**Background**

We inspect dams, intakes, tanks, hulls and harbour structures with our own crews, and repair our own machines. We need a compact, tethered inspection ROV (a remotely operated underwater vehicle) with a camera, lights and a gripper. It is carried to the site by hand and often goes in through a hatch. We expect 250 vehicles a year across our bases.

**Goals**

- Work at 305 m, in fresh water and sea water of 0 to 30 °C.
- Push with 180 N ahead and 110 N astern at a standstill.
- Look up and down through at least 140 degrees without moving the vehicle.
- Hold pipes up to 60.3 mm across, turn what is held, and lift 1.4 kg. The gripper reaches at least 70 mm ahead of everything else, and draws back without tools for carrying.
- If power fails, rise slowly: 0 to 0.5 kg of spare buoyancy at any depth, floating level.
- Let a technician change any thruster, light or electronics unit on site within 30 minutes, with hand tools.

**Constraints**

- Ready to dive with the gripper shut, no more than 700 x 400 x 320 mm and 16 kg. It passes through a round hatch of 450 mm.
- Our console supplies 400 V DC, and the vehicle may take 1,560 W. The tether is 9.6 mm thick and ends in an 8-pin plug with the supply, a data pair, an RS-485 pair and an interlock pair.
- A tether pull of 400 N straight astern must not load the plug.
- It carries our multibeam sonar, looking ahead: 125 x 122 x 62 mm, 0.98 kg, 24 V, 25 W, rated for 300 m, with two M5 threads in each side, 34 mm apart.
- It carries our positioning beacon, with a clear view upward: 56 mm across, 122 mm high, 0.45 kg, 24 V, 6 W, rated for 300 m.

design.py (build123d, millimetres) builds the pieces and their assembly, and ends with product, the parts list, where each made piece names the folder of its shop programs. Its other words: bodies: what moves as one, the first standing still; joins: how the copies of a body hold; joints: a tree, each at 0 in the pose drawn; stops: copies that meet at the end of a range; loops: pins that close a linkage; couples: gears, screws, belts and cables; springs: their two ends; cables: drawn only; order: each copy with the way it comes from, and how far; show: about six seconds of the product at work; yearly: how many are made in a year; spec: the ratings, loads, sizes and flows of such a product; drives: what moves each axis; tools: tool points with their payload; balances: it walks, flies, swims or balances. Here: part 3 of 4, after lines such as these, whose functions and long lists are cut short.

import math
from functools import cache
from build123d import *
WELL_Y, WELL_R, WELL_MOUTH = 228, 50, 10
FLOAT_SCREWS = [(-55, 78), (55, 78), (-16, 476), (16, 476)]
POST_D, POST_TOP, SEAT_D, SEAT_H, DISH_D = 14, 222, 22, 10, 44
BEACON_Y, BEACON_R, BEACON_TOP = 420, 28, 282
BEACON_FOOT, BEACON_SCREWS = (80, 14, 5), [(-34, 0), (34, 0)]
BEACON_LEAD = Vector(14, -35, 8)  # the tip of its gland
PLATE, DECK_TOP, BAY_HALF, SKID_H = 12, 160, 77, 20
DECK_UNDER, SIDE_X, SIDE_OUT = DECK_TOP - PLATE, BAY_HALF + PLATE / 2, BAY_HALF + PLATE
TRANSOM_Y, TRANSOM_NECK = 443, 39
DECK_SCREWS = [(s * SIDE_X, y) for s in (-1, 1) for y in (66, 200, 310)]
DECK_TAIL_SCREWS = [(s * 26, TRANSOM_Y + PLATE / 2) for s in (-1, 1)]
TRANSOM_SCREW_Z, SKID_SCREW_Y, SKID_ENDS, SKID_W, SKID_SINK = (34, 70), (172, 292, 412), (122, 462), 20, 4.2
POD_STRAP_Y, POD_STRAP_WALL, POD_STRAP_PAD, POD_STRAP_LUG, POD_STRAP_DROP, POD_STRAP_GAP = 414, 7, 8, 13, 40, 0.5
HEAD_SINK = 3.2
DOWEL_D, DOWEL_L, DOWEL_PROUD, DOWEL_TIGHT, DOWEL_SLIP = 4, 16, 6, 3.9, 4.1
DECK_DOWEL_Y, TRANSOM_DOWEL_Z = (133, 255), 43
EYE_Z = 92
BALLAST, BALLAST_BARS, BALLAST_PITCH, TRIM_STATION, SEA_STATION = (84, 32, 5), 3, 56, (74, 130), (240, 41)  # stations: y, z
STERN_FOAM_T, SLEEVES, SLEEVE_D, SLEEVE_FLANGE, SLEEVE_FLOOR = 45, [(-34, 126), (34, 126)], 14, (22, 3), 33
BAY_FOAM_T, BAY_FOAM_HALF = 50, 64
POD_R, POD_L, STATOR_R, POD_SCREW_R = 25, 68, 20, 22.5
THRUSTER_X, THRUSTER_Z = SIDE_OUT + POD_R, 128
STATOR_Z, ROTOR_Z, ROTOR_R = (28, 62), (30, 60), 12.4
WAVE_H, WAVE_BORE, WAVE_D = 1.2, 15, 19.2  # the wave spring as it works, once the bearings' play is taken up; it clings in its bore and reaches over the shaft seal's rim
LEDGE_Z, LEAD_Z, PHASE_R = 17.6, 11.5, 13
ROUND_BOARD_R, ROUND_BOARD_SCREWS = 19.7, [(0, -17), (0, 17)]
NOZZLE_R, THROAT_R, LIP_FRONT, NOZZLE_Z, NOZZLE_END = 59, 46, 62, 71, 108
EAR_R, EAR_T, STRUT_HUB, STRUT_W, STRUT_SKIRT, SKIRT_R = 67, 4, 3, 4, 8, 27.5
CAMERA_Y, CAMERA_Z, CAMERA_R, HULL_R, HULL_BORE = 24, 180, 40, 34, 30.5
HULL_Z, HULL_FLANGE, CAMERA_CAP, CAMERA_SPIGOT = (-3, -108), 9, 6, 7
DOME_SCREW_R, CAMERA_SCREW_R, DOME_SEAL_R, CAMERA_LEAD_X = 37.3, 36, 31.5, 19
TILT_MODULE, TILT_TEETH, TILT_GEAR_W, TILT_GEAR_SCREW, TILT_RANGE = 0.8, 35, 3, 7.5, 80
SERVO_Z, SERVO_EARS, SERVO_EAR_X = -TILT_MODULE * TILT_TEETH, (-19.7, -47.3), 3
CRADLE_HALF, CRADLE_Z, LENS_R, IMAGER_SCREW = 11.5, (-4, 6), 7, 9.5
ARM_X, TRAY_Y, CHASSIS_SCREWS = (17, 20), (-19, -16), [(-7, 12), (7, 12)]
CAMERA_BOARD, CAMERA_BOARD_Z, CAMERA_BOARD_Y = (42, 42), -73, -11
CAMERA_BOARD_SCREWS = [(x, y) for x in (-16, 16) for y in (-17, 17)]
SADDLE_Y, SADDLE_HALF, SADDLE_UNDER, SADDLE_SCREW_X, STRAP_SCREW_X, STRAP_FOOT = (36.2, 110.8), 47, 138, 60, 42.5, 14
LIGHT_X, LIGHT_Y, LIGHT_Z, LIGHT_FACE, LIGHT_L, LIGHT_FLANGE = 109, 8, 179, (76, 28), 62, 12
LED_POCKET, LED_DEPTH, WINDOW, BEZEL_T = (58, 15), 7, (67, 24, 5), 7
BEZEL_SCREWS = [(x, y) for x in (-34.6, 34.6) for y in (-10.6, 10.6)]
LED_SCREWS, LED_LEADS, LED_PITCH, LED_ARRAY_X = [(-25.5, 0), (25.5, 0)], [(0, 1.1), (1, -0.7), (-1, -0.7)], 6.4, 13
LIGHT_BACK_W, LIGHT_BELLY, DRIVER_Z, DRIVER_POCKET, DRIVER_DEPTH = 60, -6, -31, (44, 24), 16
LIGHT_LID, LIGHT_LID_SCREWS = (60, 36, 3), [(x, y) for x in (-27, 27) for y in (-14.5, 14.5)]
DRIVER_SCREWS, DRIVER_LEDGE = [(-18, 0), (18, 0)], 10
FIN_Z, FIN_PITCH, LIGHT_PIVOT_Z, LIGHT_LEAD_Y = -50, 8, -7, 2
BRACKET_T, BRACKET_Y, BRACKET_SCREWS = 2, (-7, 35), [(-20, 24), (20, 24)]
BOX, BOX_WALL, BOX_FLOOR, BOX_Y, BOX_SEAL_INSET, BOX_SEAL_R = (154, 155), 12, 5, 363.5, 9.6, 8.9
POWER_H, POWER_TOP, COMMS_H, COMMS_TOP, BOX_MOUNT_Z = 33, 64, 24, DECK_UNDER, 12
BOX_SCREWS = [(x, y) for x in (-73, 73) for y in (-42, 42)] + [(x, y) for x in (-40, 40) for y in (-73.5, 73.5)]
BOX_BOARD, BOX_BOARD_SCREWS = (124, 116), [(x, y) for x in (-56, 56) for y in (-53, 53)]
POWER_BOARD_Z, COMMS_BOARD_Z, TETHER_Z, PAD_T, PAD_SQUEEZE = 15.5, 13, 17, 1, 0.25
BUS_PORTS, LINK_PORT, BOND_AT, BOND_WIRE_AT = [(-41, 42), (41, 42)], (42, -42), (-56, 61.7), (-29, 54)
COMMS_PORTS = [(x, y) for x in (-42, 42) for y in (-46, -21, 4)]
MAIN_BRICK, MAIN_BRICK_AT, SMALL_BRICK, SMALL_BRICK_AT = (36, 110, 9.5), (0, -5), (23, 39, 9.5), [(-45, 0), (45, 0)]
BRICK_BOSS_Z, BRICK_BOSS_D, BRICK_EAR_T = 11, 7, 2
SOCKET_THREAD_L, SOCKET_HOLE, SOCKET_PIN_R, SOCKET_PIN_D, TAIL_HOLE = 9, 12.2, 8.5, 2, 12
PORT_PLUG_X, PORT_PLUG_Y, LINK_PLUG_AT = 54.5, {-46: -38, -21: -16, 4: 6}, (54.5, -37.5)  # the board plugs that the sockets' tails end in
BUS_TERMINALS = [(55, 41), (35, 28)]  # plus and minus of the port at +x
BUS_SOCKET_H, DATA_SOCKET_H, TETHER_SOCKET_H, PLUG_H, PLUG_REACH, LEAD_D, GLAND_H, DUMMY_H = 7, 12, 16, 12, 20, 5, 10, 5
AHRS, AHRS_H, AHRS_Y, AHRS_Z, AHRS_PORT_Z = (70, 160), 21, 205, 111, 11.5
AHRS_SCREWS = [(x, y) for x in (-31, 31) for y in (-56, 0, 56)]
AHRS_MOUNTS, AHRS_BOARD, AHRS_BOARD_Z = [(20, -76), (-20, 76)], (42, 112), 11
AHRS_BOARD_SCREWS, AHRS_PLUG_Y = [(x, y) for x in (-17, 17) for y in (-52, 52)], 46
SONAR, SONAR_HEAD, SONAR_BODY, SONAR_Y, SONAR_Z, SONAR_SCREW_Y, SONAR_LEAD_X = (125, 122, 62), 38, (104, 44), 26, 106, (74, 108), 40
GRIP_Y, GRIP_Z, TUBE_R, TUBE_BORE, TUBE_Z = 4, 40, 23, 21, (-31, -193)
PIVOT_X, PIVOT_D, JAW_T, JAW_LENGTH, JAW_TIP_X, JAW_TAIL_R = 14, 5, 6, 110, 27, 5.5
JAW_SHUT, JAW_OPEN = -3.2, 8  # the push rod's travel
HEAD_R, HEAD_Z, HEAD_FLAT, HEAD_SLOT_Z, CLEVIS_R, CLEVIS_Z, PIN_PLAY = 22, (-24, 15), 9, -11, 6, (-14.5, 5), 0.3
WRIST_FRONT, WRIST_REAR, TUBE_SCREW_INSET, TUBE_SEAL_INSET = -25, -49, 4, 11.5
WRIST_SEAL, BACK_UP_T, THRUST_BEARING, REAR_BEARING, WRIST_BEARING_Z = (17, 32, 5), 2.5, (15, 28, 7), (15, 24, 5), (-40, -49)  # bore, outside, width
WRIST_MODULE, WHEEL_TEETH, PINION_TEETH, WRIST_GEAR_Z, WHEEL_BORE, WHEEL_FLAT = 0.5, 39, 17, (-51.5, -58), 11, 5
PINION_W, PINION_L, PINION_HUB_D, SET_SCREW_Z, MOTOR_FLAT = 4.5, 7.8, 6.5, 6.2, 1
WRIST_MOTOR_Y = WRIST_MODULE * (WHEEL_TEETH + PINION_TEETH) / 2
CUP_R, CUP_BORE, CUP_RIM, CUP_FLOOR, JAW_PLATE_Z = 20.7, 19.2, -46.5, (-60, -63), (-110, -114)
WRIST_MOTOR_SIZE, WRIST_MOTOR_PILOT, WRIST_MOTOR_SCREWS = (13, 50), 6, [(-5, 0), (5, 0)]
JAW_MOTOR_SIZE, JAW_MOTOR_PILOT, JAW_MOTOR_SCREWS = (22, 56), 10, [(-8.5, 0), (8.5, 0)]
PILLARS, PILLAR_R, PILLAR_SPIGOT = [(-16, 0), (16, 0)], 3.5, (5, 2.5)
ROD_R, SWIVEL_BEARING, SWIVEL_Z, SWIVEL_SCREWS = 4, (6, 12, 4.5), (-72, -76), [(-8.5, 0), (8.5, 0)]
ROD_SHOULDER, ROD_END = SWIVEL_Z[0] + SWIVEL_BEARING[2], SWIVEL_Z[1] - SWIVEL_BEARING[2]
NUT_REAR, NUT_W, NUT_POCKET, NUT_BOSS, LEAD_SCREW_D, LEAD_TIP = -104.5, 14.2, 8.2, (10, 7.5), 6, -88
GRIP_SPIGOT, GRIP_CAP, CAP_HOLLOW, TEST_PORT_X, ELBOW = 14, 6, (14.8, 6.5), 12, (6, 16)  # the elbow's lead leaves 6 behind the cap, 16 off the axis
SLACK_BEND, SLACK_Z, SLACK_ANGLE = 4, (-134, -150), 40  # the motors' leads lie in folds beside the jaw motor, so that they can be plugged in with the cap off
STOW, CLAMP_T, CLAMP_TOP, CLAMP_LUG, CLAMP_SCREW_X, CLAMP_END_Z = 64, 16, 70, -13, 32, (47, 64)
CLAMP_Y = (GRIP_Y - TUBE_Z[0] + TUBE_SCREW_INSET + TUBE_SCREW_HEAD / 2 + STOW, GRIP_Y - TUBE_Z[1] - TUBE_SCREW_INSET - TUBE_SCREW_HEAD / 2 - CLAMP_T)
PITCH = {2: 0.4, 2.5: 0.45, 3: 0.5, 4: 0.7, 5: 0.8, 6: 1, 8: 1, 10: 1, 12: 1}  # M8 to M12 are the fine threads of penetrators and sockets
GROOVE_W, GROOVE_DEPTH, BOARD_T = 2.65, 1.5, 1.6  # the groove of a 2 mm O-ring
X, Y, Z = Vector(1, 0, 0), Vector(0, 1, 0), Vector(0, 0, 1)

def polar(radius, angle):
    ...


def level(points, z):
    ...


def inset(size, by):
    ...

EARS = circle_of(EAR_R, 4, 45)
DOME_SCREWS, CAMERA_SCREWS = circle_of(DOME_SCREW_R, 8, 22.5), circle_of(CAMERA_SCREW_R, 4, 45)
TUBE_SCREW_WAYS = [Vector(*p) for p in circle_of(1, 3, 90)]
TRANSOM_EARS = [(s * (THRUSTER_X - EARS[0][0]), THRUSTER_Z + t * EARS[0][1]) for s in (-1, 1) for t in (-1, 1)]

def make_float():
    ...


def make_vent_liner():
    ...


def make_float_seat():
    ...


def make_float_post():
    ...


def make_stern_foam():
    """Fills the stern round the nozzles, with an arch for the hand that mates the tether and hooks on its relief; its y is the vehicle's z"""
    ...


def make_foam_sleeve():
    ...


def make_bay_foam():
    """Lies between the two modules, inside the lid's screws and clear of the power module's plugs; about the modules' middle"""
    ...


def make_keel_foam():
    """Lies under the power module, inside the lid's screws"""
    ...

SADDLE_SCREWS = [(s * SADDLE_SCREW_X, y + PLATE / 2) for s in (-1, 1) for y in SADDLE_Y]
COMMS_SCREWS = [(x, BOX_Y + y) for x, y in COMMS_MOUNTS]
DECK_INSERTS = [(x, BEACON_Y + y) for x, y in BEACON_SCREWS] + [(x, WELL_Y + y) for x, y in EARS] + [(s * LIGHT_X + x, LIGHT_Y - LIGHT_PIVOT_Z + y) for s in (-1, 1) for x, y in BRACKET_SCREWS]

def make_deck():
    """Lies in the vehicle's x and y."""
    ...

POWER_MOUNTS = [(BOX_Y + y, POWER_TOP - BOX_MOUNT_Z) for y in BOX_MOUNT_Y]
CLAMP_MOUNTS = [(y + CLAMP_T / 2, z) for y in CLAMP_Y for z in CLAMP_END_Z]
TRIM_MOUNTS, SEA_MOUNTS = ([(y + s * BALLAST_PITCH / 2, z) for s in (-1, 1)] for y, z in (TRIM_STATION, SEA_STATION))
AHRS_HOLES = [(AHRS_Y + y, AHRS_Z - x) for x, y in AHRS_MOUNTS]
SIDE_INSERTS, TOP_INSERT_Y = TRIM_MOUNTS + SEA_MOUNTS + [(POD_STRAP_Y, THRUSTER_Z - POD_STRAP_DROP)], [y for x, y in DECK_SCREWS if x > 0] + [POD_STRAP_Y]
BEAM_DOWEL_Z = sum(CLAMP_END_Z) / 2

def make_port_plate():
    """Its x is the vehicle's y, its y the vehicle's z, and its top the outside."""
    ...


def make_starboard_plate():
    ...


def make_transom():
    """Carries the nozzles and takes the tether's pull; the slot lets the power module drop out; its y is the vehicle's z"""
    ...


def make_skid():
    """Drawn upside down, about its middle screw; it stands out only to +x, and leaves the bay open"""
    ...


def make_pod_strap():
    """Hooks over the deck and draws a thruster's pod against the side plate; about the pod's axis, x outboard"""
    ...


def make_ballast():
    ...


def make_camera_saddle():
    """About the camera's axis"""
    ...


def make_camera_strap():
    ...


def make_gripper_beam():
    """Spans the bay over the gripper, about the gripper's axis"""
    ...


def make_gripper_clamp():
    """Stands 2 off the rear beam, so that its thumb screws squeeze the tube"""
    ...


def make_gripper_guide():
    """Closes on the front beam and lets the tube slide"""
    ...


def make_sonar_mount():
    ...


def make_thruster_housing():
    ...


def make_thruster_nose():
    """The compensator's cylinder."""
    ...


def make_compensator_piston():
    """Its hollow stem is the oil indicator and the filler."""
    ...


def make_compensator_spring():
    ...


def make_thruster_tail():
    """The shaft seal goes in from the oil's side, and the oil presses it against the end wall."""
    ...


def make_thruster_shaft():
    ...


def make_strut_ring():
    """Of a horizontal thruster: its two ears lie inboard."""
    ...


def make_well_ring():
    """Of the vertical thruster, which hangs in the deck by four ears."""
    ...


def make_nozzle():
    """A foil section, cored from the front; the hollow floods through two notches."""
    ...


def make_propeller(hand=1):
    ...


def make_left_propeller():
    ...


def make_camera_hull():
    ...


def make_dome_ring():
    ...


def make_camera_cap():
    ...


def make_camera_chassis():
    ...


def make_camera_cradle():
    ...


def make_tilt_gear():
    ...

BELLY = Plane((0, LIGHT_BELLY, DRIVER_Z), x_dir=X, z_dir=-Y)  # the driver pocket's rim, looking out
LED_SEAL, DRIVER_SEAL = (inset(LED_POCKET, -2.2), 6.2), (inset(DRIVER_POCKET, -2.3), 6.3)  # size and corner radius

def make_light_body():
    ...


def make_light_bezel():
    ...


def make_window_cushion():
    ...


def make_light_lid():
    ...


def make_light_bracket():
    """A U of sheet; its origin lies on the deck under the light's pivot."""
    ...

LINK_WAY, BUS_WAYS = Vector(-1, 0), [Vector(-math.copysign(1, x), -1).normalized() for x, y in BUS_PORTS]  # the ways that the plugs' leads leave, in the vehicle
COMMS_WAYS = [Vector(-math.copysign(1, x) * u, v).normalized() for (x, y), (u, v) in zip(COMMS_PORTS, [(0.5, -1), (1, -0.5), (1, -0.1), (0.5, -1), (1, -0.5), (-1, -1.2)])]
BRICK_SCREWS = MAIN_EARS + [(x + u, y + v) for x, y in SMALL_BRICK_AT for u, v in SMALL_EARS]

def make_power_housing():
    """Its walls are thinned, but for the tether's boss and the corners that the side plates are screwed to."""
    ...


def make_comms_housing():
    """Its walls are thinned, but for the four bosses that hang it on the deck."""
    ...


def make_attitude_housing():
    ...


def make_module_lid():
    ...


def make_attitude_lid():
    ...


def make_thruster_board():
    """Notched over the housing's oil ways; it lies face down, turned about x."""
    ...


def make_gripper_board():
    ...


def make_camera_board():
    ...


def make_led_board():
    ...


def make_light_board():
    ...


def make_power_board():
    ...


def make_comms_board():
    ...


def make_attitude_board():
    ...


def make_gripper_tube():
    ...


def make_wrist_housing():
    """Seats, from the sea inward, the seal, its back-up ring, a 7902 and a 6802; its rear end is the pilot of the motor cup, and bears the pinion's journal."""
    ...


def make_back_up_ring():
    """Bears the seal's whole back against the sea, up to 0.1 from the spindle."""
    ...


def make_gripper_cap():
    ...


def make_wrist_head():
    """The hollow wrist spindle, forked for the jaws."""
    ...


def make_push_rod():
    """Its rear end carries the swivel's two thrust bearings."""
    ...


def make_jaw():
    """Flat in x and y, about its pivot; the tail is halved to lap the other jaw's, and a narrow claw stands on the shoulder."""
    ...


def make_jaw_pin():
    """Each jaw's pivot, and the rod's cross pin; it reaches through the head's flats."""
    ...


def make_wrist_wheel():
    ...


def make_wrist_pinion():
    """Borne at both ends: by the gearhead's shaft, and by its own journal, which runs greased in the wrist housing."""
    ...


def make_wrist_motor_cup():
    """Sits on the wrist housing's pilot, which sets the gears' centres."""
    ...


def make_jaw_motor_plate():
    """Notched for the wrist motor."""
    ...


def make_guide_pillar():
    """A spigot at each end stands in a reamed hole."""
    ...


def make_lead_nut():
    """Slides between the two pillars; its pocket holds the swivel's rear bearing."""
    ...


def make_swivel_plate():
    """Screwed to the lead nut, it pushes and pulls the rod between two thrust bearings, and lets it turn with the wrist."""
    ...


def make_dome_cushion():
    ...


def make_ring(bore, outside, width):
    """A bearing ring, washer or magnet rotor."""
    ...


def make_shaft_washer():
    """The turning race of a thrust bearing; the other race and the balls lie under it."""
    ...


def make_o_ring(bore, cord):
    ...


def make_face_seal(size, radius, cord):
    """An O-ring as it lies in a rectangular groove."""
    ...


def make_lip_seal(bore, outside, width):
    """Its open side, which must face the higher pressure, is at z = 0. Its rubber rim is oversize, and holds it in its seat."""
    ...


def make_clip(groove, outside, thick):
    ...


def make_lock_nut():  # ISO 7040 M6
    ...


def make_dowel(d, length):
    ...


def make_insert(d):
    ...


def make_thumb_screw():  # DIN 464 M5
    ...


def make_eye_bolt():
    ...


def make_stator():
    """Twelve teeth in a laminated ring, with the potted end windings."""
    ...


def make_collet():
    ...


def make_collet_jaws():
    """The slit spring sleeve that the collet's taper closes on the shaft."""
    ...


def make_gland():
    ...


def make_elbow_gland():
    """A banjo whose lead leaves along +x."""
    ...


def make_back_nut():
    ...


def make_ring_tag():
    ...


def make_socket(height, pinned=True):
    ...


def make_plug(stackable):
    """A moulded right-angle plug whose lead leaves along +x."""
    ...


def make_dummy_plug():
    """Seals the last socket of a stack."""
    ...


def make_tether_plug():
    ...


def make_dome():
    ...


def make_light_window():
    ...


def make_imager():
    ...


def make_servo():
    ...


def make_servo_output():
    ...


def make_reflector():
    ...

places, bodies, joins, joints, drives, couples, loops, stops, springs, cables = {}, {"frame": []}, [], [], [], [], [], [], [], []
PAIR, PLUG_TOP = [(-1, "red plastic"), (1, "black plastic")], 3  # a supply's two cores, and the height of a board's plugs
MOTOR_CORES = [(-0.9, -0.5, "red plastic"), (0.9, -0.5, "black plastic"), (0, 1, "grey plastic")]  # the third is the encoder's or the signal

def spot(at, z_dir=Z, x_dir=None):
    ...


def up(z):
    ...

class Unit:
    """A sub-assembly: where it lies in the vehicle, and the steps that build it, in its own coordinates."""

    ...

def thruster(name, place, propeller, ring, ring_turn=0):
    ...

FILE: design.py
def camera(place):
    unit, tilt = Unit("camera", place), "camera tilt"
    unit.put("Camera hull")
    core, head = unit.aside("core"), unit.aside("head")
    core.put("Camera cap")
    core.stretch("Camera seal", up(HULL_Z[1] + CAMERA_SPIGOT / 2))
    back = HULL_Z[1] - CAMERA_CAP
    core.put("Penetrator", spot((CAMERA_LEAD_X, 0, back), -Z), -Z)
    chassis = core.put("Camera chassis", way=Z)
    core.screws("Screw M3x8", level(CHASSIS_SCREWS, HULL_Z[1] + CAMERA_SPIGOT + 3), Z)
    core.put("Camera board", spot((0, CAMERA_BOARD_Y, CAMERA_BOARD_Z), Y, X), Y)
    core.screws("Tapping screw", [(x, CAMERA_BOARD_Y + BOARD_T, CAMERA_BOARD_Z + z) for x, z in CAMERA_BOARD_SCREWS], Y)
    servo, output = core.copy("Servo"), core.copy("Servo output", spot((0, 0, SERVO_Z), X, Z), "servo")
    core.step([servo, output], Y)
    core.screws("Tapping screw", [(SERVO_EAR_X + 2, 0, z) for z in SERVO_EARS], X)
    driver = core.put("Tilt gear", spot((CRADLE_HALF, 0, SERVO_Z), X, Z), X, "servo")
    core.screws("Screw M3x6", [(CRADLE_HALF + TILT_GEAR_W, 0, SERVO_Z)], X, "servo")
    head.put("Camera cradle", body=tilt)
    head.put("Imager", way=-Z, body=tilt)
    head.screws("Screw M2x8", [(0, s * IMAGER_SCREW, CRADLE_Z[0] - 4) for s in (-1, 1)], -Z, tilt)
    driven = head.put("Tilt gear", spot((CRADLE_HALF, 0, 0), X, Z), X, tilt)
    head.screws("Screw M2x8", [(CRADLE_HALF + TILT_GEAR_W, s * TILT_GEAR_SCREW, 0) for s in (-1, 1)], X, tilt)
    core.fit(head, Z)
    joins.extend([[core.put("Tilt pin", spot((s * ARM_X[1], 0, 0), X * -s), X * s), chassis, "glue"] for s in (-1, 1)] + [[driver, output, "press"]])
    unit.fit(core, -Z)
    unit.screws("Screw M3x12", level(CAMERA_SCREWS, back), -Z)
    unit.put("Dome seal", up(HULL_Z[0] - 0.4), Z)
    unit.put("Dome", way=Z)
    unit.put("Dome cushion", up(-0.05), Z)
    unit.put("Dome ring", way=Z)
    unit.screws("Screw M2x10", level(DOME_SCREWS, 2.5), Z)
    unit.put("Sealing washer", spot((-CAMERA_LEAD_X, 0, back), -Z), -Z)
    unit.screws("Screw M4x6", [(-CAMERA_LEAD_X, 0, back - 0.8)], -Z)
    unit.joint(tilt, "hinge", (0, 0, 0), X, range=[-TILT_RANGE, TILT_RANGE])
    unit.joint("servo", "hinge", (0, 0, SERVO_Z), X)
    couples.append({"follows": "servo", "drive": tilt, "ratio": -1, "between": [driver, driven]})
    drives.append({"joint": tilt, "by": [servo, output], "rated": 0.1, "peak": 0.22, "speed": 400})
    top = CAMERA_BOARD_Y + BOARD_T
    for k, finish in PAIR:
        unit.lead(2, (CAMERA_LEAD_X, 1.2 * k, back + 5, Z), (CAMERA_LEAD_X, 1.2 * k, -99, Z), (5 + 1.5 * k, top + PLUG_TOP, CAMERA_BOARD_Z - 16.5, -Y), finish=finish)
    for x, y, finish in MOTOR_CORES:
        unit.lead(1, (x - 9, y, SERVO_Z - 17, -Z), (x - 9, y, -51, -Z), (1.3 * x - 7.6, top + PLUG_TOP, CAMERA_BOARD_Z + 16.5, -Y), finish=finish)
    loop = [(-8, 4, -15, Y - Z), (-8, 19, -22), (-5, 24, -36, -Z), (0, 14, -52)]  # the slack over the servo, which the tilt takes up
    unit.lead(0.6, (-7, 0, CRADLE_Z[0] - 4, -Z, tilt), *loop, (4.8, top + PLUG_TOP, CAMERA_BOARD_Z + 16.5, -Y), finish="amber plastic")
    return unit


def light(name, place):
    unit = Unit(f"{name} light", place, 80)
    belly = lambda p, z: BELLY.from_local_coords((*p, z))
    unit.put("Light body")
    leds = unit.put("LED board", up(-LED_DEPTH), Z)  # on a film of thermal paste
    unit.screws("Screw M2x5", level(LED_SCREWS, BOARD_T - LED_DEPTH), Z)
    joins.append([unit.put("Reflector", Location((math.copysign(LED_ARRAY_X, -place.position.X), 0, BOARD_T - LED_DEPTH)), Z), leds, "glue"])
    unit.put("Window seal", up(-0.4), Z)
    unit.put("Light window", way=Z)
    unit.put("Window cushion", up(WINDOW[2] - 0.05), Z)
    unit.put("Light bezel", way=Z)
    unit.screws("Screw M2.5x12", level(BEZEL_SCREWS, BEZEL_T), Z)
    unit.put("Penetrator", spot((0, LIGHT_LEAD_Y, -LIGHT_L), -Z), -Z)
    unit.put("Light board", Location(BELLY) * up(-DRIVER_LEDGE), -Y)
    unit.screws("Screw M2x5", [belly(p, BOARD_T - DRIVER_LEDGE) for p in DRIVER_SCREWS], -Y)
    unit.put("Light lid seal", Location(BELLY) * up(-0.4), -Y)
    unit.put("Light lid", Location(BELLY), -Y)
    unit.screws("Screw M2.5x8", [belly(p, LIGHT_LID[2]) for p in LIGHT_LID_SCREWS], -Y)
    top = LIGHT_BELLY + DRIVER_LEDGE - BOARD_T
    for x, y in LED_LEADS:
        unit.lead(1.2, (x, y, -LED_DEPTH - 1.2, -Z), (x, y, -17, -Z), (2.2 * x, top, -21.5, Y - Z), finish="red plastic")
    for x, finish in PAIR:
        unit.lead(1.2, (x, LIGHT_LEAD_Y, 5 - LIGHT_L, Z), (x, 0.2, -45, Z), (1.1 * x - 2.2, top, -40.5, Y + Z), finish=finish)
    return unit


def close_box(unit, lid, seal, height, screws):
    unit.put(seal, up(height - 0.5), Z)
    cover = unit.put(lid, up(height), Z)
    unit.screws("Screw M3x12", level(screws, height + BOX_FLOOR), Z)
    return cover


def upside_down(top):
    return Location((0, BOX_Y, top), (0, 180, 0))


def port(unit, kind, at, lead_way):
    """A bulkhead socket in a module's floor: its pin sets the key for the lead's way in the vehicle, and a nut draws it onto its seal."""
    socket = unit.put(kind, spot((*at, 0), -Z, Vector(-lead_way.X, lead_way.Y)), -Z)
    unit.put("Back nut", Location((*at, BOX_FLOOR)), Z)
    return socket


def tail_lead(unit, at, board_z, ends, d):
    """A socket's tails, up through the board and over to their plug or terminals."""
    for (k, finish), (x, y, high) in zip(PAIR, ends):
        start, end = Vector(*at, SOCKET_THREAD_L), Vector(x, y, board_z + BOARD_T + high)
        way = Vector(x - at[0], y - at[1]).normalized()
        start += Vector(0, -k * 0.6 * d) - way
        unit.lead(d, (*start, Z), (*end, way), finish=finish)


def plug_tails(unit, at, board_z, plug_at):
    mouth = plug_at[0] - math.copysign(3, plug_at[0])
    tail_lead(unit, at, board_z, [(mouth, plug_at[1] - 1.5 * k, 1.2) for k, finish in PAIR], 1.3)


def attitude_module(place):
    unit = Unit("attitude module", place, 60)
    unit.put("Attitude housing")
    unit.put("Pressure sensor", spot((0, -AHRS[1] / 2, AHRS_PORT_Z), -Y), -Y)
    unit.put("Penetrator", spot((0, AHRS[1] / 2, AHRS_PORT_Z), Y), Y)
    unit.put("Attitude board", up(AHRS_BOARD_Z), Z)
    unit.screws("Screw M2.5x6", level(AHRS_BOARD_SCREWS, AHRS_BOARD_Z + BOARD_T), Z)
    close_box(unit, "Attitude lid", "Attitude seal", AHRS_H, AHRS_SCREWS)
    mouth_y, mouth_z = AHRS_PLUG_Y + 2.5, AHRS_BOARD_Z + BOARD_T + 2  # the plugs lie flat under the lid, and open toward the ends
    for s, start in ((-1, 70), (1, 75)):
        for x, finish in PAIR:
            unit.lead(1.4, (x, s * start, AHRS_PORT_Z, Y * -s), (x, s * 68, AHRS_PORT_Z, Y * -s), (x, s * 56, mouth_z, Y * -s), (x, s * mouth_y, mouth_z, Y * -s), finish=finish)
    return unit

def gripper(place):
    unit, wrist = Unit("gripper", place, 190, "gripper stow"), "wrist"
    housing = unit.put("Wrist housing")
    rings = [unit.bearing(7902, up(WRIST_BEARING_Z[0]), Z, wrist)]  # takes the sea's 700 N and the grip's 1100 N
    unit.put("Back-up ring", up(WRIST_FRONT - WRIST_SEAL[2] - BACK_UP_T), Z)
    seal = unit.put("Wrist seal", spot((0, 0, WRIST_FRONT), -Z), Z)  # open to the sea, which presses its lip on the spindle
    unit.stretch("Tube seal", up(TUBE_Z[0] - TUBE_SEAL_INSET))
    head = unit.put("Wrist head", way=Z, body=wrist)
    rings.append(unit.bearing(6802, up(WRIST_BEARING_Z[1]), -Z, wrist))
    unit.put("Circlip", up(WRIST_REAR - 1.02), body=wrist, in_place="opened")
    wheel = unit.put("Wrist wheel", Location((0, 0, WRIST_GEAR_Z[1]), (0, 0, 90)), -Z, wrist)
    pusher, first, second, rear = (unit.aside(name) for name in ("rod", "wrist drive", "jaw drive", "cap"))
    pusher.put("Push rod", body="push rod")
    pusher.stretch("Rod seal", up(-35), "push rod")
    unit.fit(pusher, Z)
    for s, side in ((1, "port"), (-1, "starboard")):
        unit.put("Jaw", spot((s * PIVOT_X, s * JAW_T / 2, 0), Y * -s, X * s), X * s, f"{side} jaw")
    for x, body in ((PIVOT_X, wrist), (-PIVOT_X, wrist), (0, "push rod")):
        unit.put("Jaw pin", spot((x, HEAD_FLAT + PIN_PLAY / 2, 0), Y), Y, body)
        unit.put("Pin clip", spot((x, -HEAD_FLAT - PIN_PLAY / 2 - 0.02, 0), -Y, -Z), Z, body, 20)
    motors = []
    first.put("Wrist motor cup")
    second.put("Jaw motor plate")
    for group, (front, back), y, name, body, screw, points in ((first, CUP_FLOOR, WRIST_MOTOR_Y, "Wrist motor", "wrist motor", "Screw M2x6", WRIST_MOTOR_SCREWS),
                                                               (second, JAW_PLATE_Z, 0, "Jaw motor", "lead screw", "Screw M2.5x8", JAW_MOTOR_SCREWS)):
        motors.append([group.copy(name, Location((0, y, back))), group.copy(f"{name} output", Location((0, y, back)), body)])
        group.step(motors[-1], -Z)
        group.screws(screw, [(u, y + v, front) for u, v in points], Z)
    pinion = first.put("Wrist pinion", Location((0, WRIST_MOTOR_Y, WRIST_GEAR_Z[1]), (0, 0, 90)), Z, "wrist motor")
    first.screws("Set screw", [(0, WRIST_MOTOR_Y + MOTOR_FLAT + 2, WRIST_GEAR_Z[1] + SET_SCREW_Z)], Y, "wrist motor")
    unit.fit(first, -Z)
    unit.bearing("F6-12M", up(SWIVEL_Z[0]), -Z, "push rod", "grip")
    unit.put("Swivel plate", way=-Z, body="grip")
    unit.bearing("F6-12M", spot((0, 0, SWIVEL_Z[1]), -Z), -Z, "push rod", "grip")
    unit.put("Washer M4", spot((0, 0, ROD_END - 0.02), -Z), -Z, "push rod")
    unit.screws("Screw M4x8", [(0, 0, ROD_END - 0.82)], -Z, "push rod")
    nut = unit.put("Lead nut", way=-Z, body="grip")
    unit.screws("Screw M2.5x25", level(SWIVEL_SCREWS, NUT_REAR + NUT_BOSS[1]), -Z, "grip")
    unit.step([unit.copy("Guide pillar", Location((*p, JAW_PLATE_Z[0]))) for p in PILLARS], -Z)
    unit.fit(second, -Z)
    unit.screws("Washer M3", level(PILLARS, JAW_PLATE_Z[1]), -Z, travel=80)
    unit.screws("Screw M3x70", level(PILLARS, JAW_PLATE_Z[1] - 0.5), -Z, travel=130)
    unit.put("Gripper tube", way=-Z)
    inside, back = TUBE_Z[1] + GRIP_SPIGOT, TUBE_Z[1] - GRIP_CAP
    rear.put("Gripper cap")
    rear.stretch("Tube seal", up(TUBE_Z[1] + TUBE_SEAL_INSET))
    rear.put("Elbow penetrator", spot((0, 0, back), -Z, -X), -Z)
    rear.put("Gripper board", up(inside), Z)
    rear.screws("Screw M2x5", level(ROUND_BOARD_SCREWS, inside + BOARD_T), Z)
    unit.fit(rear, -Z)
    for out in TUBE_SCREW_WAYS:
        unit.screws("Screw M3x5", [out * TUBE_R + Z * z for z in (TUBE_Z[0] - TUBE_SCREW_INSET, TUBE_Z[1] + TUBE_SCREW_INSET)], out)
    upper = unit.steps[-len(TUBE_SCREW_WAYS)]["put"]
    unit.put("Sealing washer", spot((TEST_PORT_X, 0, back), -Z), -Z)
    unit.screws("Screw M4x6", [(TEST_PORT_X, 0, back - 0.8)], -Z)
    joins.extend([[seal, housing, "press"]] + [[inner, head, "press"] for outer, inner in rings])
    joins.extend([[wheel, head, "glue"], [pinion, motors[0][1], "glue"]])  # flats carry the torque; retaining compound takes up their play
    unit.joint(unit.body, "slide", (0, 0, TUBE_Z[1]), -Z, "frame", range=[0, STOW], holds_by=["Gripper clamp-1", "Gripper tube-1"])
    stops.extend([{"joint": unit.body, "at": 0, "between": [upper[1], "Gripper beam-2"]}, {"joint": unit.body, "at": STOW, "between": [upper[0], "Gripper beam-1"]}])
    unit.joint(wrist, "hinge", (0, 0, 0), Z)
    unit.joint("wrist motor", "hinge", (0, WRIST_MOTOR_Y, CUP_FLOOR[0]), Z)
    unit.joint("grip", "slide", (0, 0, SWIVEL_Z[1]), Z, range=[JAW_SHUT, JAW_OPEN])
    unit.joint("lead screw", "hinge", (0, 0, LEAD_TIP), Z)
    unit.joint("push rod", "slide", (0, 0, 0), Z, wrist)
    loops.append({"between": ["push rod", "grip"], "at": unit.at(0, 0, SWIVEL_Z[1]), "axis": unit.way(Z)})
    for s, side in ((1, "port"), (-1, "starboard")):
        unit.joint(f"{side} jaw", "hinge", (s * PIVOT_X, 0, 0), Y * s, wrist)
        loops.append({"between": [f"{side} jaw", "push rod"], "type": "slot", "at": unit.at(0, 0, 0), "axis": unit.way(Y), "along": unit.way(X)})
    couples.append({"follows": "wrist motor", "drive": wrist, "ratio": -WHEEL_TEETH / PINION_TEETH, "between": [pinion, wheel]})
    couples.append({"follows": "lead screw", "drive": "grip", "ratio": -360 / PITCH[LEAD_SCREW_D], "between": [motors[1][1], nut]})
    drives.append({"joint": wrist, "by": motors[0], "rated": 0.76, "peak": 1.15, "speed": 100})  # 0.35 and 0.53 N m at the gearhead
    drives.append({"joint": "grip", "by": motors[1], "rated": 1000, "peak": 1100, "speed": 2.6})  # 60 N at the tips and 120 N halfway along the jaws; the spindle locks itself
    top, beside, (fore, aft), bend = inside + BOARD_T + PLUG_TOP, WRIST_MOTOR_Y + 1.5, SLACK_Z, SLACK_BEND
    wrist_end, jaw_end = CUP_FLOOR[1] - WRIST_MOTOR_SIZE[1], JAW_PLATE_Z[1] - JAW_MOTOR_SIZE[1]
    wrist_folds = [(0, wrist_end, -Z), (1, fore, -Z), (1, aft, -Z), (0.5, aft - bend - 1, X), (0, aft, Z), (0, fore, Z), (-0.5, fore + bend + 1, X), (-1, fore, -Z)]
    jaw_folds = [(1, jaw_end, -Z), (2, jaw_end - bend, -Y), (3, jaw_end, Z), (3, aft, Z), (4, aft + bend, -Y), (5, aft, -Z)]
    for x, y, finish in MOTOR_CORES:
        folds = [(*polar(beside + 2 * x, 90 + k * SLACK_ANGLE), z, way.rotate(Axis.Z, k * SLACK_ANGLE)) for k, z, way in wrist_folds]
        unit.lead(1.3, *folds, (8 + 2 * x, 11.6, top, -Z), finish=finish)
        unit.lead(1.3, *[(2 * x, -k * bend, z, way) for k, z, way in jaw_folds], (-8 + 2 * x, -10.4, top, -Z), finish=finish)
    for x, finish in PAIR:
        unit.lead(1.3, (x, 0, back + 5, Z), (x, 0, inside - CAP_HOLLOW[1], Z), (1.4 * x - 2.8, 5, inside, Z), finish=finish)
    return unit


def facing_nose(x, y, z):
    return spot((x, y, z), -Y, X)


rov = Unit("vehicle", travel=520)
SIDES = ((1, "port"), (-1, "starboard"))

# Power and communications modules, with their floors and sockets up
power, comms = Unit("power module", upside_down(POWER_TOP), 80), Unit("communications module", upside_down(COMMS_TOP), 80)
power.put("Power housing")
bus_sockets = [port(power, "Socket 5 pin", at, way) for at, way in zip(BUS_PORTS, BUS_WAYS)]
link_socket = port(power, "Socket 9 pin", LINK_PORT, LINK_WAY)
tether_socket = power.put("Socket 8 pin", spot((0, BOX[1] / 2, TETHER_Z), Y, X), Y)
bricks = []
for size, at in [("48 V", MAIN_BRICK_AT), ("24 V", SMALL_BRICK_AT[0]), ("12 V", SMALL_BRICK_AT[1])]:
    converter = power.aside(f"converter {size}")
    bricks.append(converter.put(f"Converter {size}", Location((*at, BOX_FLOOR + PAD_T))))
    pad = converter.put("Large thermal pad" if size == "48 V" else "Small thermal pad", Location((*at, BOX_FLOOR - PAD_SQUEEZE)), -Z)
    joins.append([pad, bricks[-1], "glue"])  # the pads stick by their own tack
    power.fit(converter, Z)
power.screws("Screw M3x6", level(BRICK_SCREWS, BRICK_BOSS_Z + BRICK_EAR_T), Z)
power_board = power.put("Power board", up(POWER_BOARD_Z), Z)
power.screws("Screw M2.5x6", level(BOX_BOARD_SCREWS, POWER_BOARD_Z + BOARD_T), Z)
joins.extend([brick, power_board, "solder"] for brick in bricks)  # once all are screwed down
power.put("Ring tag", Location((*BOND_AT, POWER_BOARD_Z)), Z)  # bonds the housing to the tether's interlock pair
power.screws("Screw M3x6", [(*BOND_AT, POWER_BOARD_Z + 0.8)], Z)
power_lid = close_box(power, "Module lid", "Module seal", POWER_H, BOX_SCREWS)
joins.append([power.put("Keel foam", up(POWER_H + BOX_FLOOR), Z), power_lid, "glue"])
for at in BUS_PORTS:
    tail_lead(power, at, POWER_BOARD_Z, [(math.copysign(x, at[0]), y, 5) for x, y in BUS_TERMINALS], 3)
plug_tails(power, LINK_PORT, POWER_BOARD_Z, LINK_PLUG_AT)
for x, finish in PAIR:
    power.lead(2.2, (2 * x, BOX[1] / 2 - SOCKET_THREAD_L, TETHER_Z + 2, -Y), (3 * x, 61, 22, -Y), (5 * x, 54, POWER_BOARD_Z + BOARD_T, -Y - Z), finish=finish)
power.lead(1.6, (BOND_AT[0] + 8, BOND_AT[1], POWER_BOARD_Z + 0.8, X + Z), (-38, 59, 22, X - Y), (*BOND_WIRE_AT, POWER_BOARD_Z + BOARD_T, -Z), finish="green plastic")
comms.put("Comms housing")
comms_sockets = [port(comms, "Socket 9 pin", at, way) for at, way in zip(COMMS_PORTS, COMMS_WAYS)]
comms.put("Comms board", up(COMMS_BOARD_Z), Z)
comms.screws("Screw M2.5x6", level(BOX_BOARD_SCREWS, COMMS_BOARD_Z + BOARD_T), Z)
comms_lid = close_box(comms, "Module lid", "Module seal", COMMS_H, BOX_SCREWS)
joins.append([comms.put("Bay foam", spot((0, 0, COMMS_H + BOX_FLOOR + BAY_FOAM_T), -Z, -X), Z), comms_lid, "glue"])
for x, y in COMMS_PORTS:
    plug_tails(comms, (x, y), COMMS_BOARD_Z, (math.copysign(PORT_PLUG_X, x), PORT_PLUG_Y[y]))


def plug_in(unit, kind, socket, at, z, way, path=None):
    """Mates a plug on a module's socket; gives the plug and the start of its lead."""
    x, y = -at[0], BOX_Y + at[1]
    plug = unit.put(kind, spot((x, y, z), Z, way), **({"path": path} if path else {"way": Z, "travel": 20}))
    joins.append([plug, socket, "press"])  # a rubber wet-mate plug, pushed home and pulled off by hand
    return plug, (x + way.X * PLUG_REACH, y + way.Y * PLUG_REACH, z + PLUG_H / 2, way)


# The frame closes round the power module. All screws in metal threads take thread locker, which no join names
rov.fit(power, None)
link_start = plug_in(rov, "Plug 9 pin", link_socket, LINK_PORT, POWER_TOP + DATA_SOCKET_H, LINK_WAY)[1]
for s, side in SIDES:
    wall = rov.aside(f"{side} side")
    plate = wall.put(f"{side.title()} plate", spot((s * BAY_HALF, 0, 0), X * s, Y * s))
    wall.inserts(plate, 5, [(s * SIDE_OUT, y, z) for y, z in SIDE_INSERTS], X * s)
    wall.inserts(plate, 5, [(s * SIDE_X, y, DECK_UNDER) for y in TOP_INSERT_Y], Z)
    wall.inserts(plate, 5, [(s * SIDE_X, TRANSOM_Y, z) for z in TRANSOM_SCREW_Z], Y)
    wall.inserts(plate, 4, [(s * SIDE_X, y, SKID_H) for y in SKID_SCREW_Y], -Z)
    if s > 0:
        wall.inserts(plate, 4, [(SIDE_OUT, y, z) for y, z in AHRS_HOLES], X)
    wall.dowels(plate, [(s * SIDE_X, y, DECK_UNDER) for y in DECK_DOWEL_Y], Z)
    wall.dowels(plate, [(s * SIDE_X, TRANSOM_Y, TRANSOM_DOWEL_Z)], Y)
    wall.put("Skid", spot((s * SIDE_X, SKID_SCREW_Y[1], SKID_H), -Z, X * s), -Z)
    wall.screws("Screw M4x30", [(s * SIDE_X, y, SKID_SINK) for y in SKID_SCREW_Y], -Z)
    rov.fit(wall, X * s)
    for k, y in enumerate(CLAMP_Y if s > 0 else ()):
        span, middle = rov.aside(f"beam {k + 1}"), y + CLAMP_T / 2
        beam = span.put("Gripper beam", facing_nose(0, y + CLAMP_T, GRIP_Z))
        span.inserts(beam, 5, [(t * CLAMP_SCREW_X, middle, GRIP_Z + 1) for t in (-1, 1)], -Z)
        for t in (-1, 1):
            span.inserts(beam, 5, [(t * BAY_HALF, middle, z) for z in CLAMP_END_Z], X * t)
            span.dowels(beam, [(t * BAY_HALF, middle, BEAM_DOWEL_Z)], X * t)
        rov.fit(span, -X)
    rov.screws("Screw M5x20", [(s * (SIDE_OUT - HEAD_SINK), y, z) for y, z in POWER_MOUNTS], X * s)
    rov.screws("Screw M5x25", [(s * (SIDE_OUT - HEAD_SINK), y, z) for y, z in CLAMP_MOUNTS], X * s)
stern = rov.aside("stern")
transom = stern.put("Transom", facing_nose(0, TRANSOM_Y + PLATE, 0))
stern.inserts(transom, 5, [(x, TRANSOM_Y + PLATE, z) for x, z in TRANSOM_EARS + SLEEVES], Y)
stern.inserts(transom, 5, level(DECK_TAIL_SCREWS, DECK_UNDER), Z)
stern.put("Eye bolt", spot((0, TRANSOM_Y + PLATE, EYE_Z), Y, X), Y)
stern.put("Lock nut", spot((0, TRANSOM_Y, EYE_Z), -Y), -Y)
rov.fit(stern, Y)
rov.screws("Screw M5x25", [(s * SIDE_X, TRANSOM_Y + PLATE, z) for s in (-1, 1) for z in TRANSOM_SCREW_Z], Y)

# Gripper and sonar on the centreline; the attitude module to port, and the ballast to starboard to balance it
rov.fit(gripper(facing_nose(0, GRIP_Y, GRIP_Z)), -Z)
for y, cap, screw in zip(CLAMP_Y, ("Gripper guide", "Gripper clamp"), ("Screw M5x25", "Thumb screw")):
    rov.put(cap, facing_nose(0, y + CLAMP_T, GRIP_Z), -Z)
    rov.screws(screw, [(s * CLAMP_SCREW_X, y + CLAMP_T / 2, GRIP_Z + CLAMP_LUG) for s in (-1, 1)], -Z)
rov.put("Sonar", facing_nose(0, SONAR_Y, SONAR_Z), -Y)
for s, side in SIDES:
    rov.put("Sonar mount", spot((s * BAY_HALF, SONAR_SCREW_Y[0], SONAR_Z), X * -s, Y), Z)
    rov.screws("Screw M5x45", [(s * (SIDE_OUT - HEAD_SINK), y, SONAR_Z) for y in SONAR_SCREW_Y], X * s, travel=60)
rov.fit(attitude_module(spot((SIDE_OUT, AHRS_Y, AHRS_Z), X, -Z)), X)
rov.screws("Screw M4x35", [(SIDE_OUT + AHRS_H + BOX_FLOOR, y, z) for y, z in AHRS_HOLES], X, travel=50)
for k in range(BALLAST_BARS):
    rov.put("Ballast", spot((-SIDE_OUT - k * BALLAST[2], *TRIM_STATION), -X, Y), -X)
rov.screws("Screw M5x25", [(-SIDE_OUT - BALLAST_BARS * BALLAST[2], y, z) for y, z in TRIM_MOUNTS], -X)

# The deck, with what stands on it and hangs under it
deck = rov.aside("deck")
deck.inserts(deck.put("Deck", up(DECK_UNDER)), 5, level(DECK_INSERTS, DECK_TOP), Z)
for k, y in enumerate(SADDLE_Y):
    seat = rov.aside(f"saddle {k + 1}")
    saddle = seat.put("Camera saddle", facing_nose(0, y + PLATE, CAMERA_Z))
    seat.inserts(saddle, 5, [(s * SADDLE_SCREW_X, y + PLATE / 2, DECK_UNDER) for s in (-1, 1)], Z)
    seat.inserts(saddle, 4, [(s * STRAP_SCREW_X, y + PLATE / 2, CAMERA_Z - 0.5) for s in (-1, 1)], Z)
    deck.fit(seat, -Z)
deck.fit(comms, -Z)
deck.screws("Screw M5x20", level(SADDLE_SCREWS + COMMS_SCREWS, DECK_TOP - HEAD_SINK), Z)
deck.step([deck.copy("Float post", Location((*p, DECK_TOP))) for p in FLOAT_SCREWS], Z)
deck.screws("Screw M6x25", level(FLOAT_SCREWS, DECK_UNDER), -Z)
deck.put("Beacon", Location((0, BEACON_Y, DECK_TOP)), Z)
deck.screws("Screw M5x16", [(x, BEACON_Y + y, DECK_TOP + BEACON_FOOT[2]) for x, y in BEACON_SCREWS], Z)
rov.fit(deck, Z)
rov.screws("Screw M5x25", level(DECK_SCREWS + DECK_TAIL_SCREWS, DECK_TOP - HEAD_SINK), Z)
POD_Y, POD_Z = TRANSOM_Y + PLATE + EAR_T - NOZZLE_Z, DECK_TOP + EAR_T - NOZZLE_Z
for s, side in SIDES:
    foot = Vector(s * LIGHT_X, LIGHT_Y - LIGHT_PIVOT_Z, DECK_TOP)
    rov.put("Light bracket", Location(foot), Z)
    rov.screws("Screw M5x12", [foot + Vector(x, y, BRACKET_T) for x, y in BRACKET_SCREWS], Z)
    rov.fit(light(side, facing_nose(s * LIGHT_X, LIGHT_Y, LIGHT_Z)), Z)
    for t in (-1, 1):
        rov.screws("Screw M3x6", [(foot.X + t * (LIGHT_FACE[0] / 2 + BRACKET_T), foot.Y, LIGHT_Z)], X * t, travel=12)
    rov.fit(thruster(side, spot((s * THRUSTER_X, POD_Y, THRUSTER_Z), Y, -Z), "Left propeller" if s > 0 else "Propeller", "Strut ring", 90 - 90 * s), Y)
    rov.screws("Screw M5x16", [(x, TRANSOM_Y + PLATE + EAR_T, z) for x, z in TRANSOM_EARS if x * s > 0], Y)
    strap = rov.put("Pod strap", spot((s * THRUSTER_X, POD_STRAP_Y + s * PLATE / 2, THRUSTER_Z), Y * -s, X * s), X * s)
    joins.append([strap, f"Thruster housing-{len(places['Pod strap'])}", "clamp"])
    rov.screws("Screw M5x35", [(s * SIDE_X, POD_STRAP_Y, DECK_TOP + POD_STRAP_PAD)], Z)
    rov.screws("Screw M5x25", [(s * (SIDE_OUT + POD_STRAP_LUG), POD_STRAP_Y, THRUSTER_Z - POD_STRAP_DROP)], X * s)
rov.put("Stern foam", spot((0, TRANSOM_Y + PLATE, 0), Y, -X), Y)
rov.step([rov.copy("Foam sleeve", spot((x, TRANSOM_Y + PLATE, z), Y)) for x, z in SLEEVES], Y)
rov.screws("Screw M5x45", [(x, TRANSOM_Y + PLATE + SLEEVE_FLOOR, z) for x, z in SLEEVES], Y, travel=70)
rov.fit(thruster("vertical", spot((0, WELL_Y, POD_Z), Z, X), "Propeller", "Well ring"), Z)
rov.screws("Screw M5x16", [(x, WELL_Y + y, DECK_TOP + EAR_T) for x, y in EARS], Z)
rov.fit(camera(facing_nose(0, CAMERA_Y, CAMERA_Z)), Z)
for y in SADDLE_Y:
    joins.append([rov.put("Camera strap", facing_nose(0, y + PLATE, CAMERA_Z), Z), "Camera hull-1", "clamp"])
    rov.screws("Screw M4x25", [(s * STRAP_SCREW_X, y + PLATE / 2, CAMERA_Z + STRAP_FOOT) for s in (-1, 1)], Z)

# Plugs, tether and float. The leads are passed through the deck's slots, and the 48 V plugs are stacked through the side plates' last windows
bus = {}
for at, way, below, users in zip(BUS_PORTS, BUS_WAYS, bus_sockets, (["port thruster", "vertical thruster", "port light"], ["starboard thruster", "starboard light"])):
    s = -math.copysign(1, at[0])
    for k, user in enumerate([*users, None]):
        path = [[0, 0, 5], [s * 23, -23, 0], [0, 0, -k * PLUG_H - 3], [s * 140, 0, 0]]
        below, bus[user] = plug_in(rov, "Stackable plug" if user else "Dummy plug", below, at, POWER_TOP + BUS_SOCKET_H + k * PLUG_H, way, path)
starts = [plug_in(rov, "Plug 9 pin", socket, at, COMMS_TOP + DATA_SOCKET_H, way)[1] for socket, at, way in zip(comms_sockets, COMMS_PORTS, COMMS_WAYS)]
TETHER_AT = Vector(0, BOX_Y + BOX[1] / 2 + TETHER_SOCKET_H, POWER_TOP - TETHER_Z)
joins.append([rov.put("Tether plug", spot(TETHER_AT, Y, -X), Y), tether_socket, "press"])  # pushed home and held by its locking sleeve
hat = rov.aside("float")
foam = hat.put("Float")
joins.extend([[hat.put("Vent liner", way=Z), foam, "glue"]] + [[hat.put("Float seat", Location((*p, POST_TOP)), Z), foam, "glue"] for p in FLOAT_SCREWS])
rov.fit(hat, Z)
rov.screws("Screw M6x20", level(FLOAT_SCREWS, POST_TOP + 6), Z)

# Rails: the console's 400 V DC comes down the tether, of which 200 to 420 V, 7.8 A at most, reach the power board, through 10 A contacts and a 10 A fuse.
# One 1500 W converter makes 48 V, 31 A of it, for everything: the two 5-pin ports
# (30 A contacts, 4 mm2 tails, 30 A fuses) and the 24 V and 12 V converters, which feed the 9-pin link through fuses of 3 A and 2 A (5 A on its ground contact).
# Thrusters (48 V, 8 A rated and 12.5 A peak each): the thruster board in each pod, by its stackable lead; speed is sensed from the windings, and there are no brakes.
# Lights (48 V, 1.6 A each): the light board, by its stackable lead. Both kinds listen on the leads' RS-485 pair, and a dummy plug seals each stack.
# The port stack takes 17.6 A rated and 26.6 A peak, the starboard one 9.6 A and 14.1 A. With all three thrusters at their rating, the lights and the modules (70 W), the vehicle takes 1380 W;
# the controller shares the remaining 120 W out for peaks.
# The comms board passes 24 V (2 A fuses), 12 V (1.5 A fuses), RS-485 and Ethernet to its ports: the camera board (tilt servo at 5 V, imager, humidity and pressure), the gripper board
# (two H-bridges at 24 V, limited to 0.165 A for the wrist and 0.7 A for the jaws, their currents and encoders; the jaws home on their shut stop), the attitude board (inertial unit
# and depth sensor), the sonar and the beacon. A two-wire modem on the power board takes the switch's two Ethernet pairs up the tether's data pair.
# The tether's eight pins: 400 V and its return, the data pair, RS-485, and the interlock pair, which the power board bridges and bonds to the housing.
# Stop: the kill switch is at the console, in series with that loop; either cuts the 400 V, and with it every drive.
# The 400 V floats, 8 mm from all else on the board, and the console's insulation monitor cuts it at the first leak to the housing or the sea.
# The sea cools the lights and the converters; out of the water each light's thermistor dims it.
sonar_start, camera_start, attitude_start, gripper_start, link_end, beacon_start = starts
OVER, STOWED = DECK_TOP + PLUG_H / 2, "gripper stow"  # the leads' height above the deck; the body that the gripper's loop follows
for s, side in SIDES:
    rov.lead(LEAD_D, bus[f"{side} thruster"], (s * 83, 378, 70), (s * 107, 390, 74), (s * THRUSTER_X, POD_Y + LEAD_Z, THRUSTER_Z - POD_R - GLAND_H + 1.2, Z))
    rov.lead(LEAD_D, bus[f"{side} light"], (s * 70.5, 352, 102, -Y), (s * 71, 262, 110, -Y), (s * 71, 208, 116), (s * 68, 161, 154), (s * 74, 138, 166), (s * 96, 119, 167.5), (s * LIGHT_X, LIGHT_Y + LIGHT_L + GLAND_H, LIGHT_Z + LIGHT_LEAD_Y, -Y))
rov.lead(LEAD_D, bus["vertical thruster"], (70.5, 352, 89, -Y), (70, 268, 94, -Y), (POD_R + GLAND_H - 1.2, WELL_Y, POD_Z + LEAD_Z, -X))
rov.lead(LEAD_D, link_start, (-88, 322, 87), (-108, 320, 127, Z), (-96, 322, 166), (*link_end[:3], -link_end[3]))
rov.lead(LEAD_D, sonar_start, (64, 282, 165), (67, 264, 146), (60, 225, 127), (SONAR_LEAD_X, SONAR_Y + SONAR[1] + GLAND_H + 14, SONAR_Z, -Y), (SONAR_LEAD_X, SONAR_Y + SONAR[1] + GLAND_H, SONAR_Z, -Y))
ELBOW_Y = GRIP_Y - TUBE_Z[1] + GRIP_CAP + ELBOW[0]
rov.lead(LEAD_D, gripper_start, (-64, 282, 165), (-67, 264, 146), (-58, 238, 112), (-58, ELBOW_Y + 4, 66, Vector(1, -1, -6), STOWED), (-ELBOW[1] - 18, ELBOW_Y, GRIP_Z + 2, Vector(5, 0, -1.5), STOWED), (-ELBOW[1], ELBOW_Y, GRIP_Z, X, STOWED))
rov.lead(LEAD_D, camera_start, (80, 308, OVER, -Y), (80, 215, OVER, -Y), (66, 182, OVER + 1), (38, 172, CAMERA_Z - 4, Vector(-4, -2, 1)), (CAMERA_LEAD_X, CAMERA_Y - HULL_Z[1] + CAMERA_CAP + GLAND_H, CAMERA_Z, -Y))
rov.lead(LEAD_D, attitude_start, (86, 356, OVER), (101, 332, 154), (101, 320, 126), (SIDE_OUT + AHRS_PORT_Z, AHRS_Y + AHRS[1] / 2 + GLAND_H, AHRS_Z, -Y))
rov.lead(LEAD_D, beacon_start, (-2, 345, OVER + 1, X + Y * 0.5), (BEACON_LEAD.X, BEACON_Y + BEACON_LEAD.Y, DECK_TOP + BEACON_LEAD.Z, Y))
TETHER_GRIP = Vector(130, 600, 100)  # the tether hangs in a bight from here to its plug, so the cord comes taut first, whichever way it is pulled
rov.lead(9.6, (0, TETHER_AT.Y + 40, TETHER_AT.Z, Y), (-4, 580, 47), (45, 650, 66), tuple(TETHER_GRIP), (190, 530, 112), (265, 430, 122), (335, 355, 122), finish="yellow rubber")
rov.lead(2.5, (0, TRANSOM_Y + PLATE + 16.5, EYE_Z, Y), (20, 510, 90), tuple(TETHER_GRIP + Z * 5), finish="black fabric")


def copies(name, piece):
    return [place * piece for place in places[name]]


if __name__ == "__main__":
    assembly = Compound(children=[
        *copies("Float", make_float()),  # Float
        *copies("Vent liner", make_vent_liner()),  # Vent liner
        *copies("Float seat", make_float_seat()),  # Float seat
        *copies("Float post", make_float_post()),  # Float post
        *copies("Stern foam", make_stern_foam()),  # Stern foam
        *copies("Foam sleeve", make_foam_sleeve()),  # Foam sleeve
        *copies("Bay foam", make_bay_foam()),  # Bay foam
        *copies("Keel foam", make_keel_foam()),  # Keel foam
        *copies("Deck", make_deck()),  # Deck
        *copies("Port plate", make_port_plate()),  # Port plate
        *copies("Starboard plate", make_starboard_plate()),  # Starboard plate
        *copies("Transom", make_transom()),  # Transom
        *copies("Skid", make_skid()),  # Skid
        *copies("Pod strap", make_pod_strap()),  # Pod strap
        *copies("Ballast", make_ballast()),  # Ballast
        *copies("Camera saddle", make_camera_saddle()),  # Camera saddle
        *copies("Camera strap", make_camera_strap()),  # Camera strap
        *copies("Gripper beam", make_gripper_beam()),  # Gripper beam
        *copies("Gripper clamp", make_gripper_clamp()),  # Gripper clamp
        *copies("Gripper guide", make_gripper_guide()),  # Gripper guide
        *copies("Sonar mount", make_sonar_mount()),  # Sonar mount
        *copies("Thruster housing", make_thruster_housing()),  # Thruster housing
        *copies("Thruster nose", make_thruster_nose()),  # Thruster nose
        *copies("Compensator piston", make_compensator_piston()),  # Compensator piston
        *copies("Compensator spring", make_compensator_spring()),  # Compensator spring
        *copies("Thruster tail", make_thruster_tail()),  # Thruster tail
        *copies("Thruster shaft", make_thruster_shaft()),  # Thruster shaft
        *copies("Strut ring", make_strut_ring()),  # Strut ring
        *copies("Well ring", make_well_ring()),  # Well ring
        *copies("Nozzle", make_nozzle()),  # Nozzle
        *copies("Propeller", make_propeller()),  # Propeller
        *copies("Left propeller", make_left_propeller()),  # Left propeller
        *copies("Thruster board", make_thruster_board()),  # Thruster board
        *copies("Camera hull", make_camera_hull()),  # Camera hull
        *copies("Dome ring", make_dome_ring()),  # Dome ring
        *copies("Dome cushion", make_dome_cushion()),  # Dome cushion
        *copies("Camera cap", make_camera_cap()),  # Camera cap
        *copies("Camera chassis", make_camera_chassis()),  # Camera chassis
        *copies("Camera cradle", make_camera_cradle()),  # Camera cradle
        *copies("Tilt gear", make_tilt_gear()),  # Tilt gear
        *copies("Camera board", make_camera_board()),  # Camera board
        *copies("Light body", make_light_body()),  # Light body
        *copies("Light bezel", make_light_bezel()),  # Light bezel
        *copies("Window cushion", make_window_cushion()),  # Window cushion
        *copies("Light lid", make_light_lid()),  # Light lid
        *copies("Light bracket", make_light_bracket()),  # Light bracket
        *copies("LED board", make_led_board()),  # LED board
        *copies("Light board", make_light_board()),  # Light board
        *copies("Power housing", make_power_housing()),  # Power housing
        *copies("Comms housing", make_comms_housing()),  # Comms housing
        *copies("Module lid", make_module_lid()),  # Module lid
        *copies("Attitude housing", make_attitude_housing()),  # Attitude housing
        *copies("Attitude lid", make_attitude_lid()),  # Attitude lid
        *copies("Power board", make_power_board()),  # Power board
        *copies("Comms board", make_comms_board()),  # Comms board
        *copies("Attitude board", make_attitude_board()),  # Attitude board
        *copies("Gripper tube", make_gripper_tube()),  # Gripper tube
        *copies("Wrist housing", make_wrist_housing()),  # Wrist housing
        *copies("Back-up ring", make_back_up_ring()),  # Back-up ring
        *copies("Gripper cap", make_gripper_cap()),  # Gripper cap
        *copies("Wrist head", make_wrist_head()),  # Wrist head
        *copies("Push rod", make_push_rod()),  # Push rod
        *copies("Jaw", make_jaw()),  # Jaw
        *copies("Jaw pin", make_jaw_pin()),  # Jaw pin
        *copies("Wrist wheel", make_wrist_wheel()),  # Wrist wheel
        *copies("Wrist pinion", make_wrist_pinion()),  # Wrist pinion
        *copies("Wrist motor cup", make_wrist_motor_cup()),  # Wrist motor cup
        *copies("Jaw motor plate", make_jaw_motor_plate()),  # Jaw motor plate

        *copies("Guide pillar", make_guide_pillar()),  # Guide pillar
        *copies("Lead nut", make_lead_nut()),  # Lead nut
        *copies("Swivel plate", make_swivel_plate()),  # Swivel plate
        *copies("Gripper board", make_gripper_board()),  # Gripper board
        *copies("Stator", make_stator()),  # Stator
        *copies("Rotor", make_ring(10, 2 * ROTOR_R, ROTOR_Z[1] - ROTOR_Z[0])),  # Rotor
        *copies("Bearing 688 inner", make_ring(8, 10.6, 5)),  # Bearing 688 inner
        *copies("Bearing 688 outer", make_ring(10.7, 16, 5)),  # Bearing 688 outer
        *copies("Bearing 698 inner", make_ring(8, 11.5, 6)),  # Bearing 698 inner
        *copies("Bearing 698 outer", make_ring(11.6, 19, 6)),  # Bearing 698 outer
        *copies("Bearing 6802 inner", make_ring(15, 17.9, 5)),  # Bearing 6802 inner
        *copies("Bearing 6802 outer", make_ring(18.0, 24, 5)),  # Bearing 6802 outer
        *copies("Bearing 7902 inner", make_ring(THRUST_BEARING[0], 19.2, THRUST_BEARING[2])),  # Bearing 7902 inner
        *copies("Bearing 7902 outer", make_ring(19.3, *THRUST_BEARING[1:])),  # Bearing 7902 outer
        *copies("Bearing F6-12M inner", make_shaft_washer()),  # Bearing F6-12M inner
        *copies("Bearing F6-12M outer", make_ring(SWIVEL_BEARING[0] + 0.2, SWIVEL_BEARING[1], 3)),  # Bearing F6-12M outer
        *copies("Wave spring", make_ring(WAVE_BORE, WAVE_D, WAVE_H)),  # Wave spring
        *copies("Shaft seal", make_lip_seal(8, 16, 5)),  # Shaft seal
        *copies("Wrist seal", make_lip_seal(*WRIST_SEAL)),  # Wrist seal
        *copies("Pod seal", make_o_ring(37, 2)),  # Pod seal
        *copies("Piston seal", make_o_ring(20.5, 2)),  # Piston seal
        *copies("Camera seal", make_o_ring(58, 2)),  # Camera seal
        *copies("Dome seal", make_o_ring(61.5, 1.5)),  # Dome seal
        *copies("Tube seal", make_o_ring(39, 2)),  # Tube seal
        *copies("Rod seal", make_o_ring(5.7, 1.5)),  # Rod seal
        *copies("Window seal", make_face_seal(*LED_SEAL, 1.5)),  # Window seal
        *copies("Light lid seal", make_face_seal(*DRIVER_SEAL, 1.5)),  # Light lid seal
        *copies("Module seal", make_face_seal(inset(BOX, BOX_SEAL_INSET), BOX_SEAL_R, 2)),  # Module seal
        *copies("Attitude seal", make_face_seal(inset(AHRS, BOX_SEAL_INSET), BOX_SEAL_R, 2)),  # Attitude seal
        *copies("Stem clip", make_clip(5, 11, 0.7)),  # Stem clip
        *copies("Pin clip", make_clip(4, 9, 0.7)),  # Pin clip
        *copies("Circlip", make_ring(14.3, 17.8, 1)),  # Circlip
        *copies("Collet", make_collet()),  # Collet
        *copies("Collet jaws", make_collet_jaws()),  # Collet jaws
        *copies("Lock nut", make_lock_nut()),  # Lock nut
        *copies("Penetrator", make_gland()),  # Penetrator
        *copies("Elbow penetrator", make_elbow_gland()),  # Elbow penetrator
        *copies("Socket 5 pin", make_socket(BUS_SOCKET_H)),  # Socket 5 pin
        *copies("Socket 8 pin", make_socket(TETHER_SOCKET_H, pinned=False)),  # Socket 8 pin
        *copies("Socket 9 pin", make_socket(DATA_SOCKET_H)),  # Socket 9 pin
        *copies("Back nut", make_back_nut()),  # Back nut
        *copies("Stackable plug", make_plug(True)),  # Stackable plug
        *copies("Dummy plug", make_dummy_plug()),  # Dummy plug
        *copies("Plug 9 pin", make_plug(False)),  # Plug 9 pin
        *copies("Tether plug", make_tether_plug()),  # Tether plug
        *copies("Eye bolt", make_eye_bolt()),  # Eye bolt
        *copies("Thumb screw", make_thumb_screw()),  # Thumb screw
        *copies("Dome", make_dome()),  # Dome
        *copies("Light window", make_light_window()),  # Light window
        *copies("Imager", make_imager()),  # Imager
        *copies("Servo", make_servo()),  # Servo
        *copies("Servo output", make_servo_output()),  # Servo output
        *copies("Tilt pin", make_dowel(3, 12)),  # Tilt pin
        *copies("Frame dowel", make_dowel(DOWEL_D, DOWEL_L)),  # Frame dowel
        *copies("Insert M4", make_insert(4)),  # Insert M4
        *copies("Insert M5", make_insert(5)),  # Insert M5
        *copies("Filler washer", make_ring(3.2, 7, 0.5)),  # Filler washer
        *copies("Sealing washer", make_ring(4.3, 9, 0.8)),  # Sealing washer
        *copies("Washer M3", make_ring(3.2, 7, 0.5)),  # Washer M3
        *copies("Washer M4", make_ring(4.3, 9, 0.8)),  # Washer M4
        *copies("Ring tag", make_ring_tag()),  # Ring tag
        *copies("Reflector", make_reflector()),  # Reflector
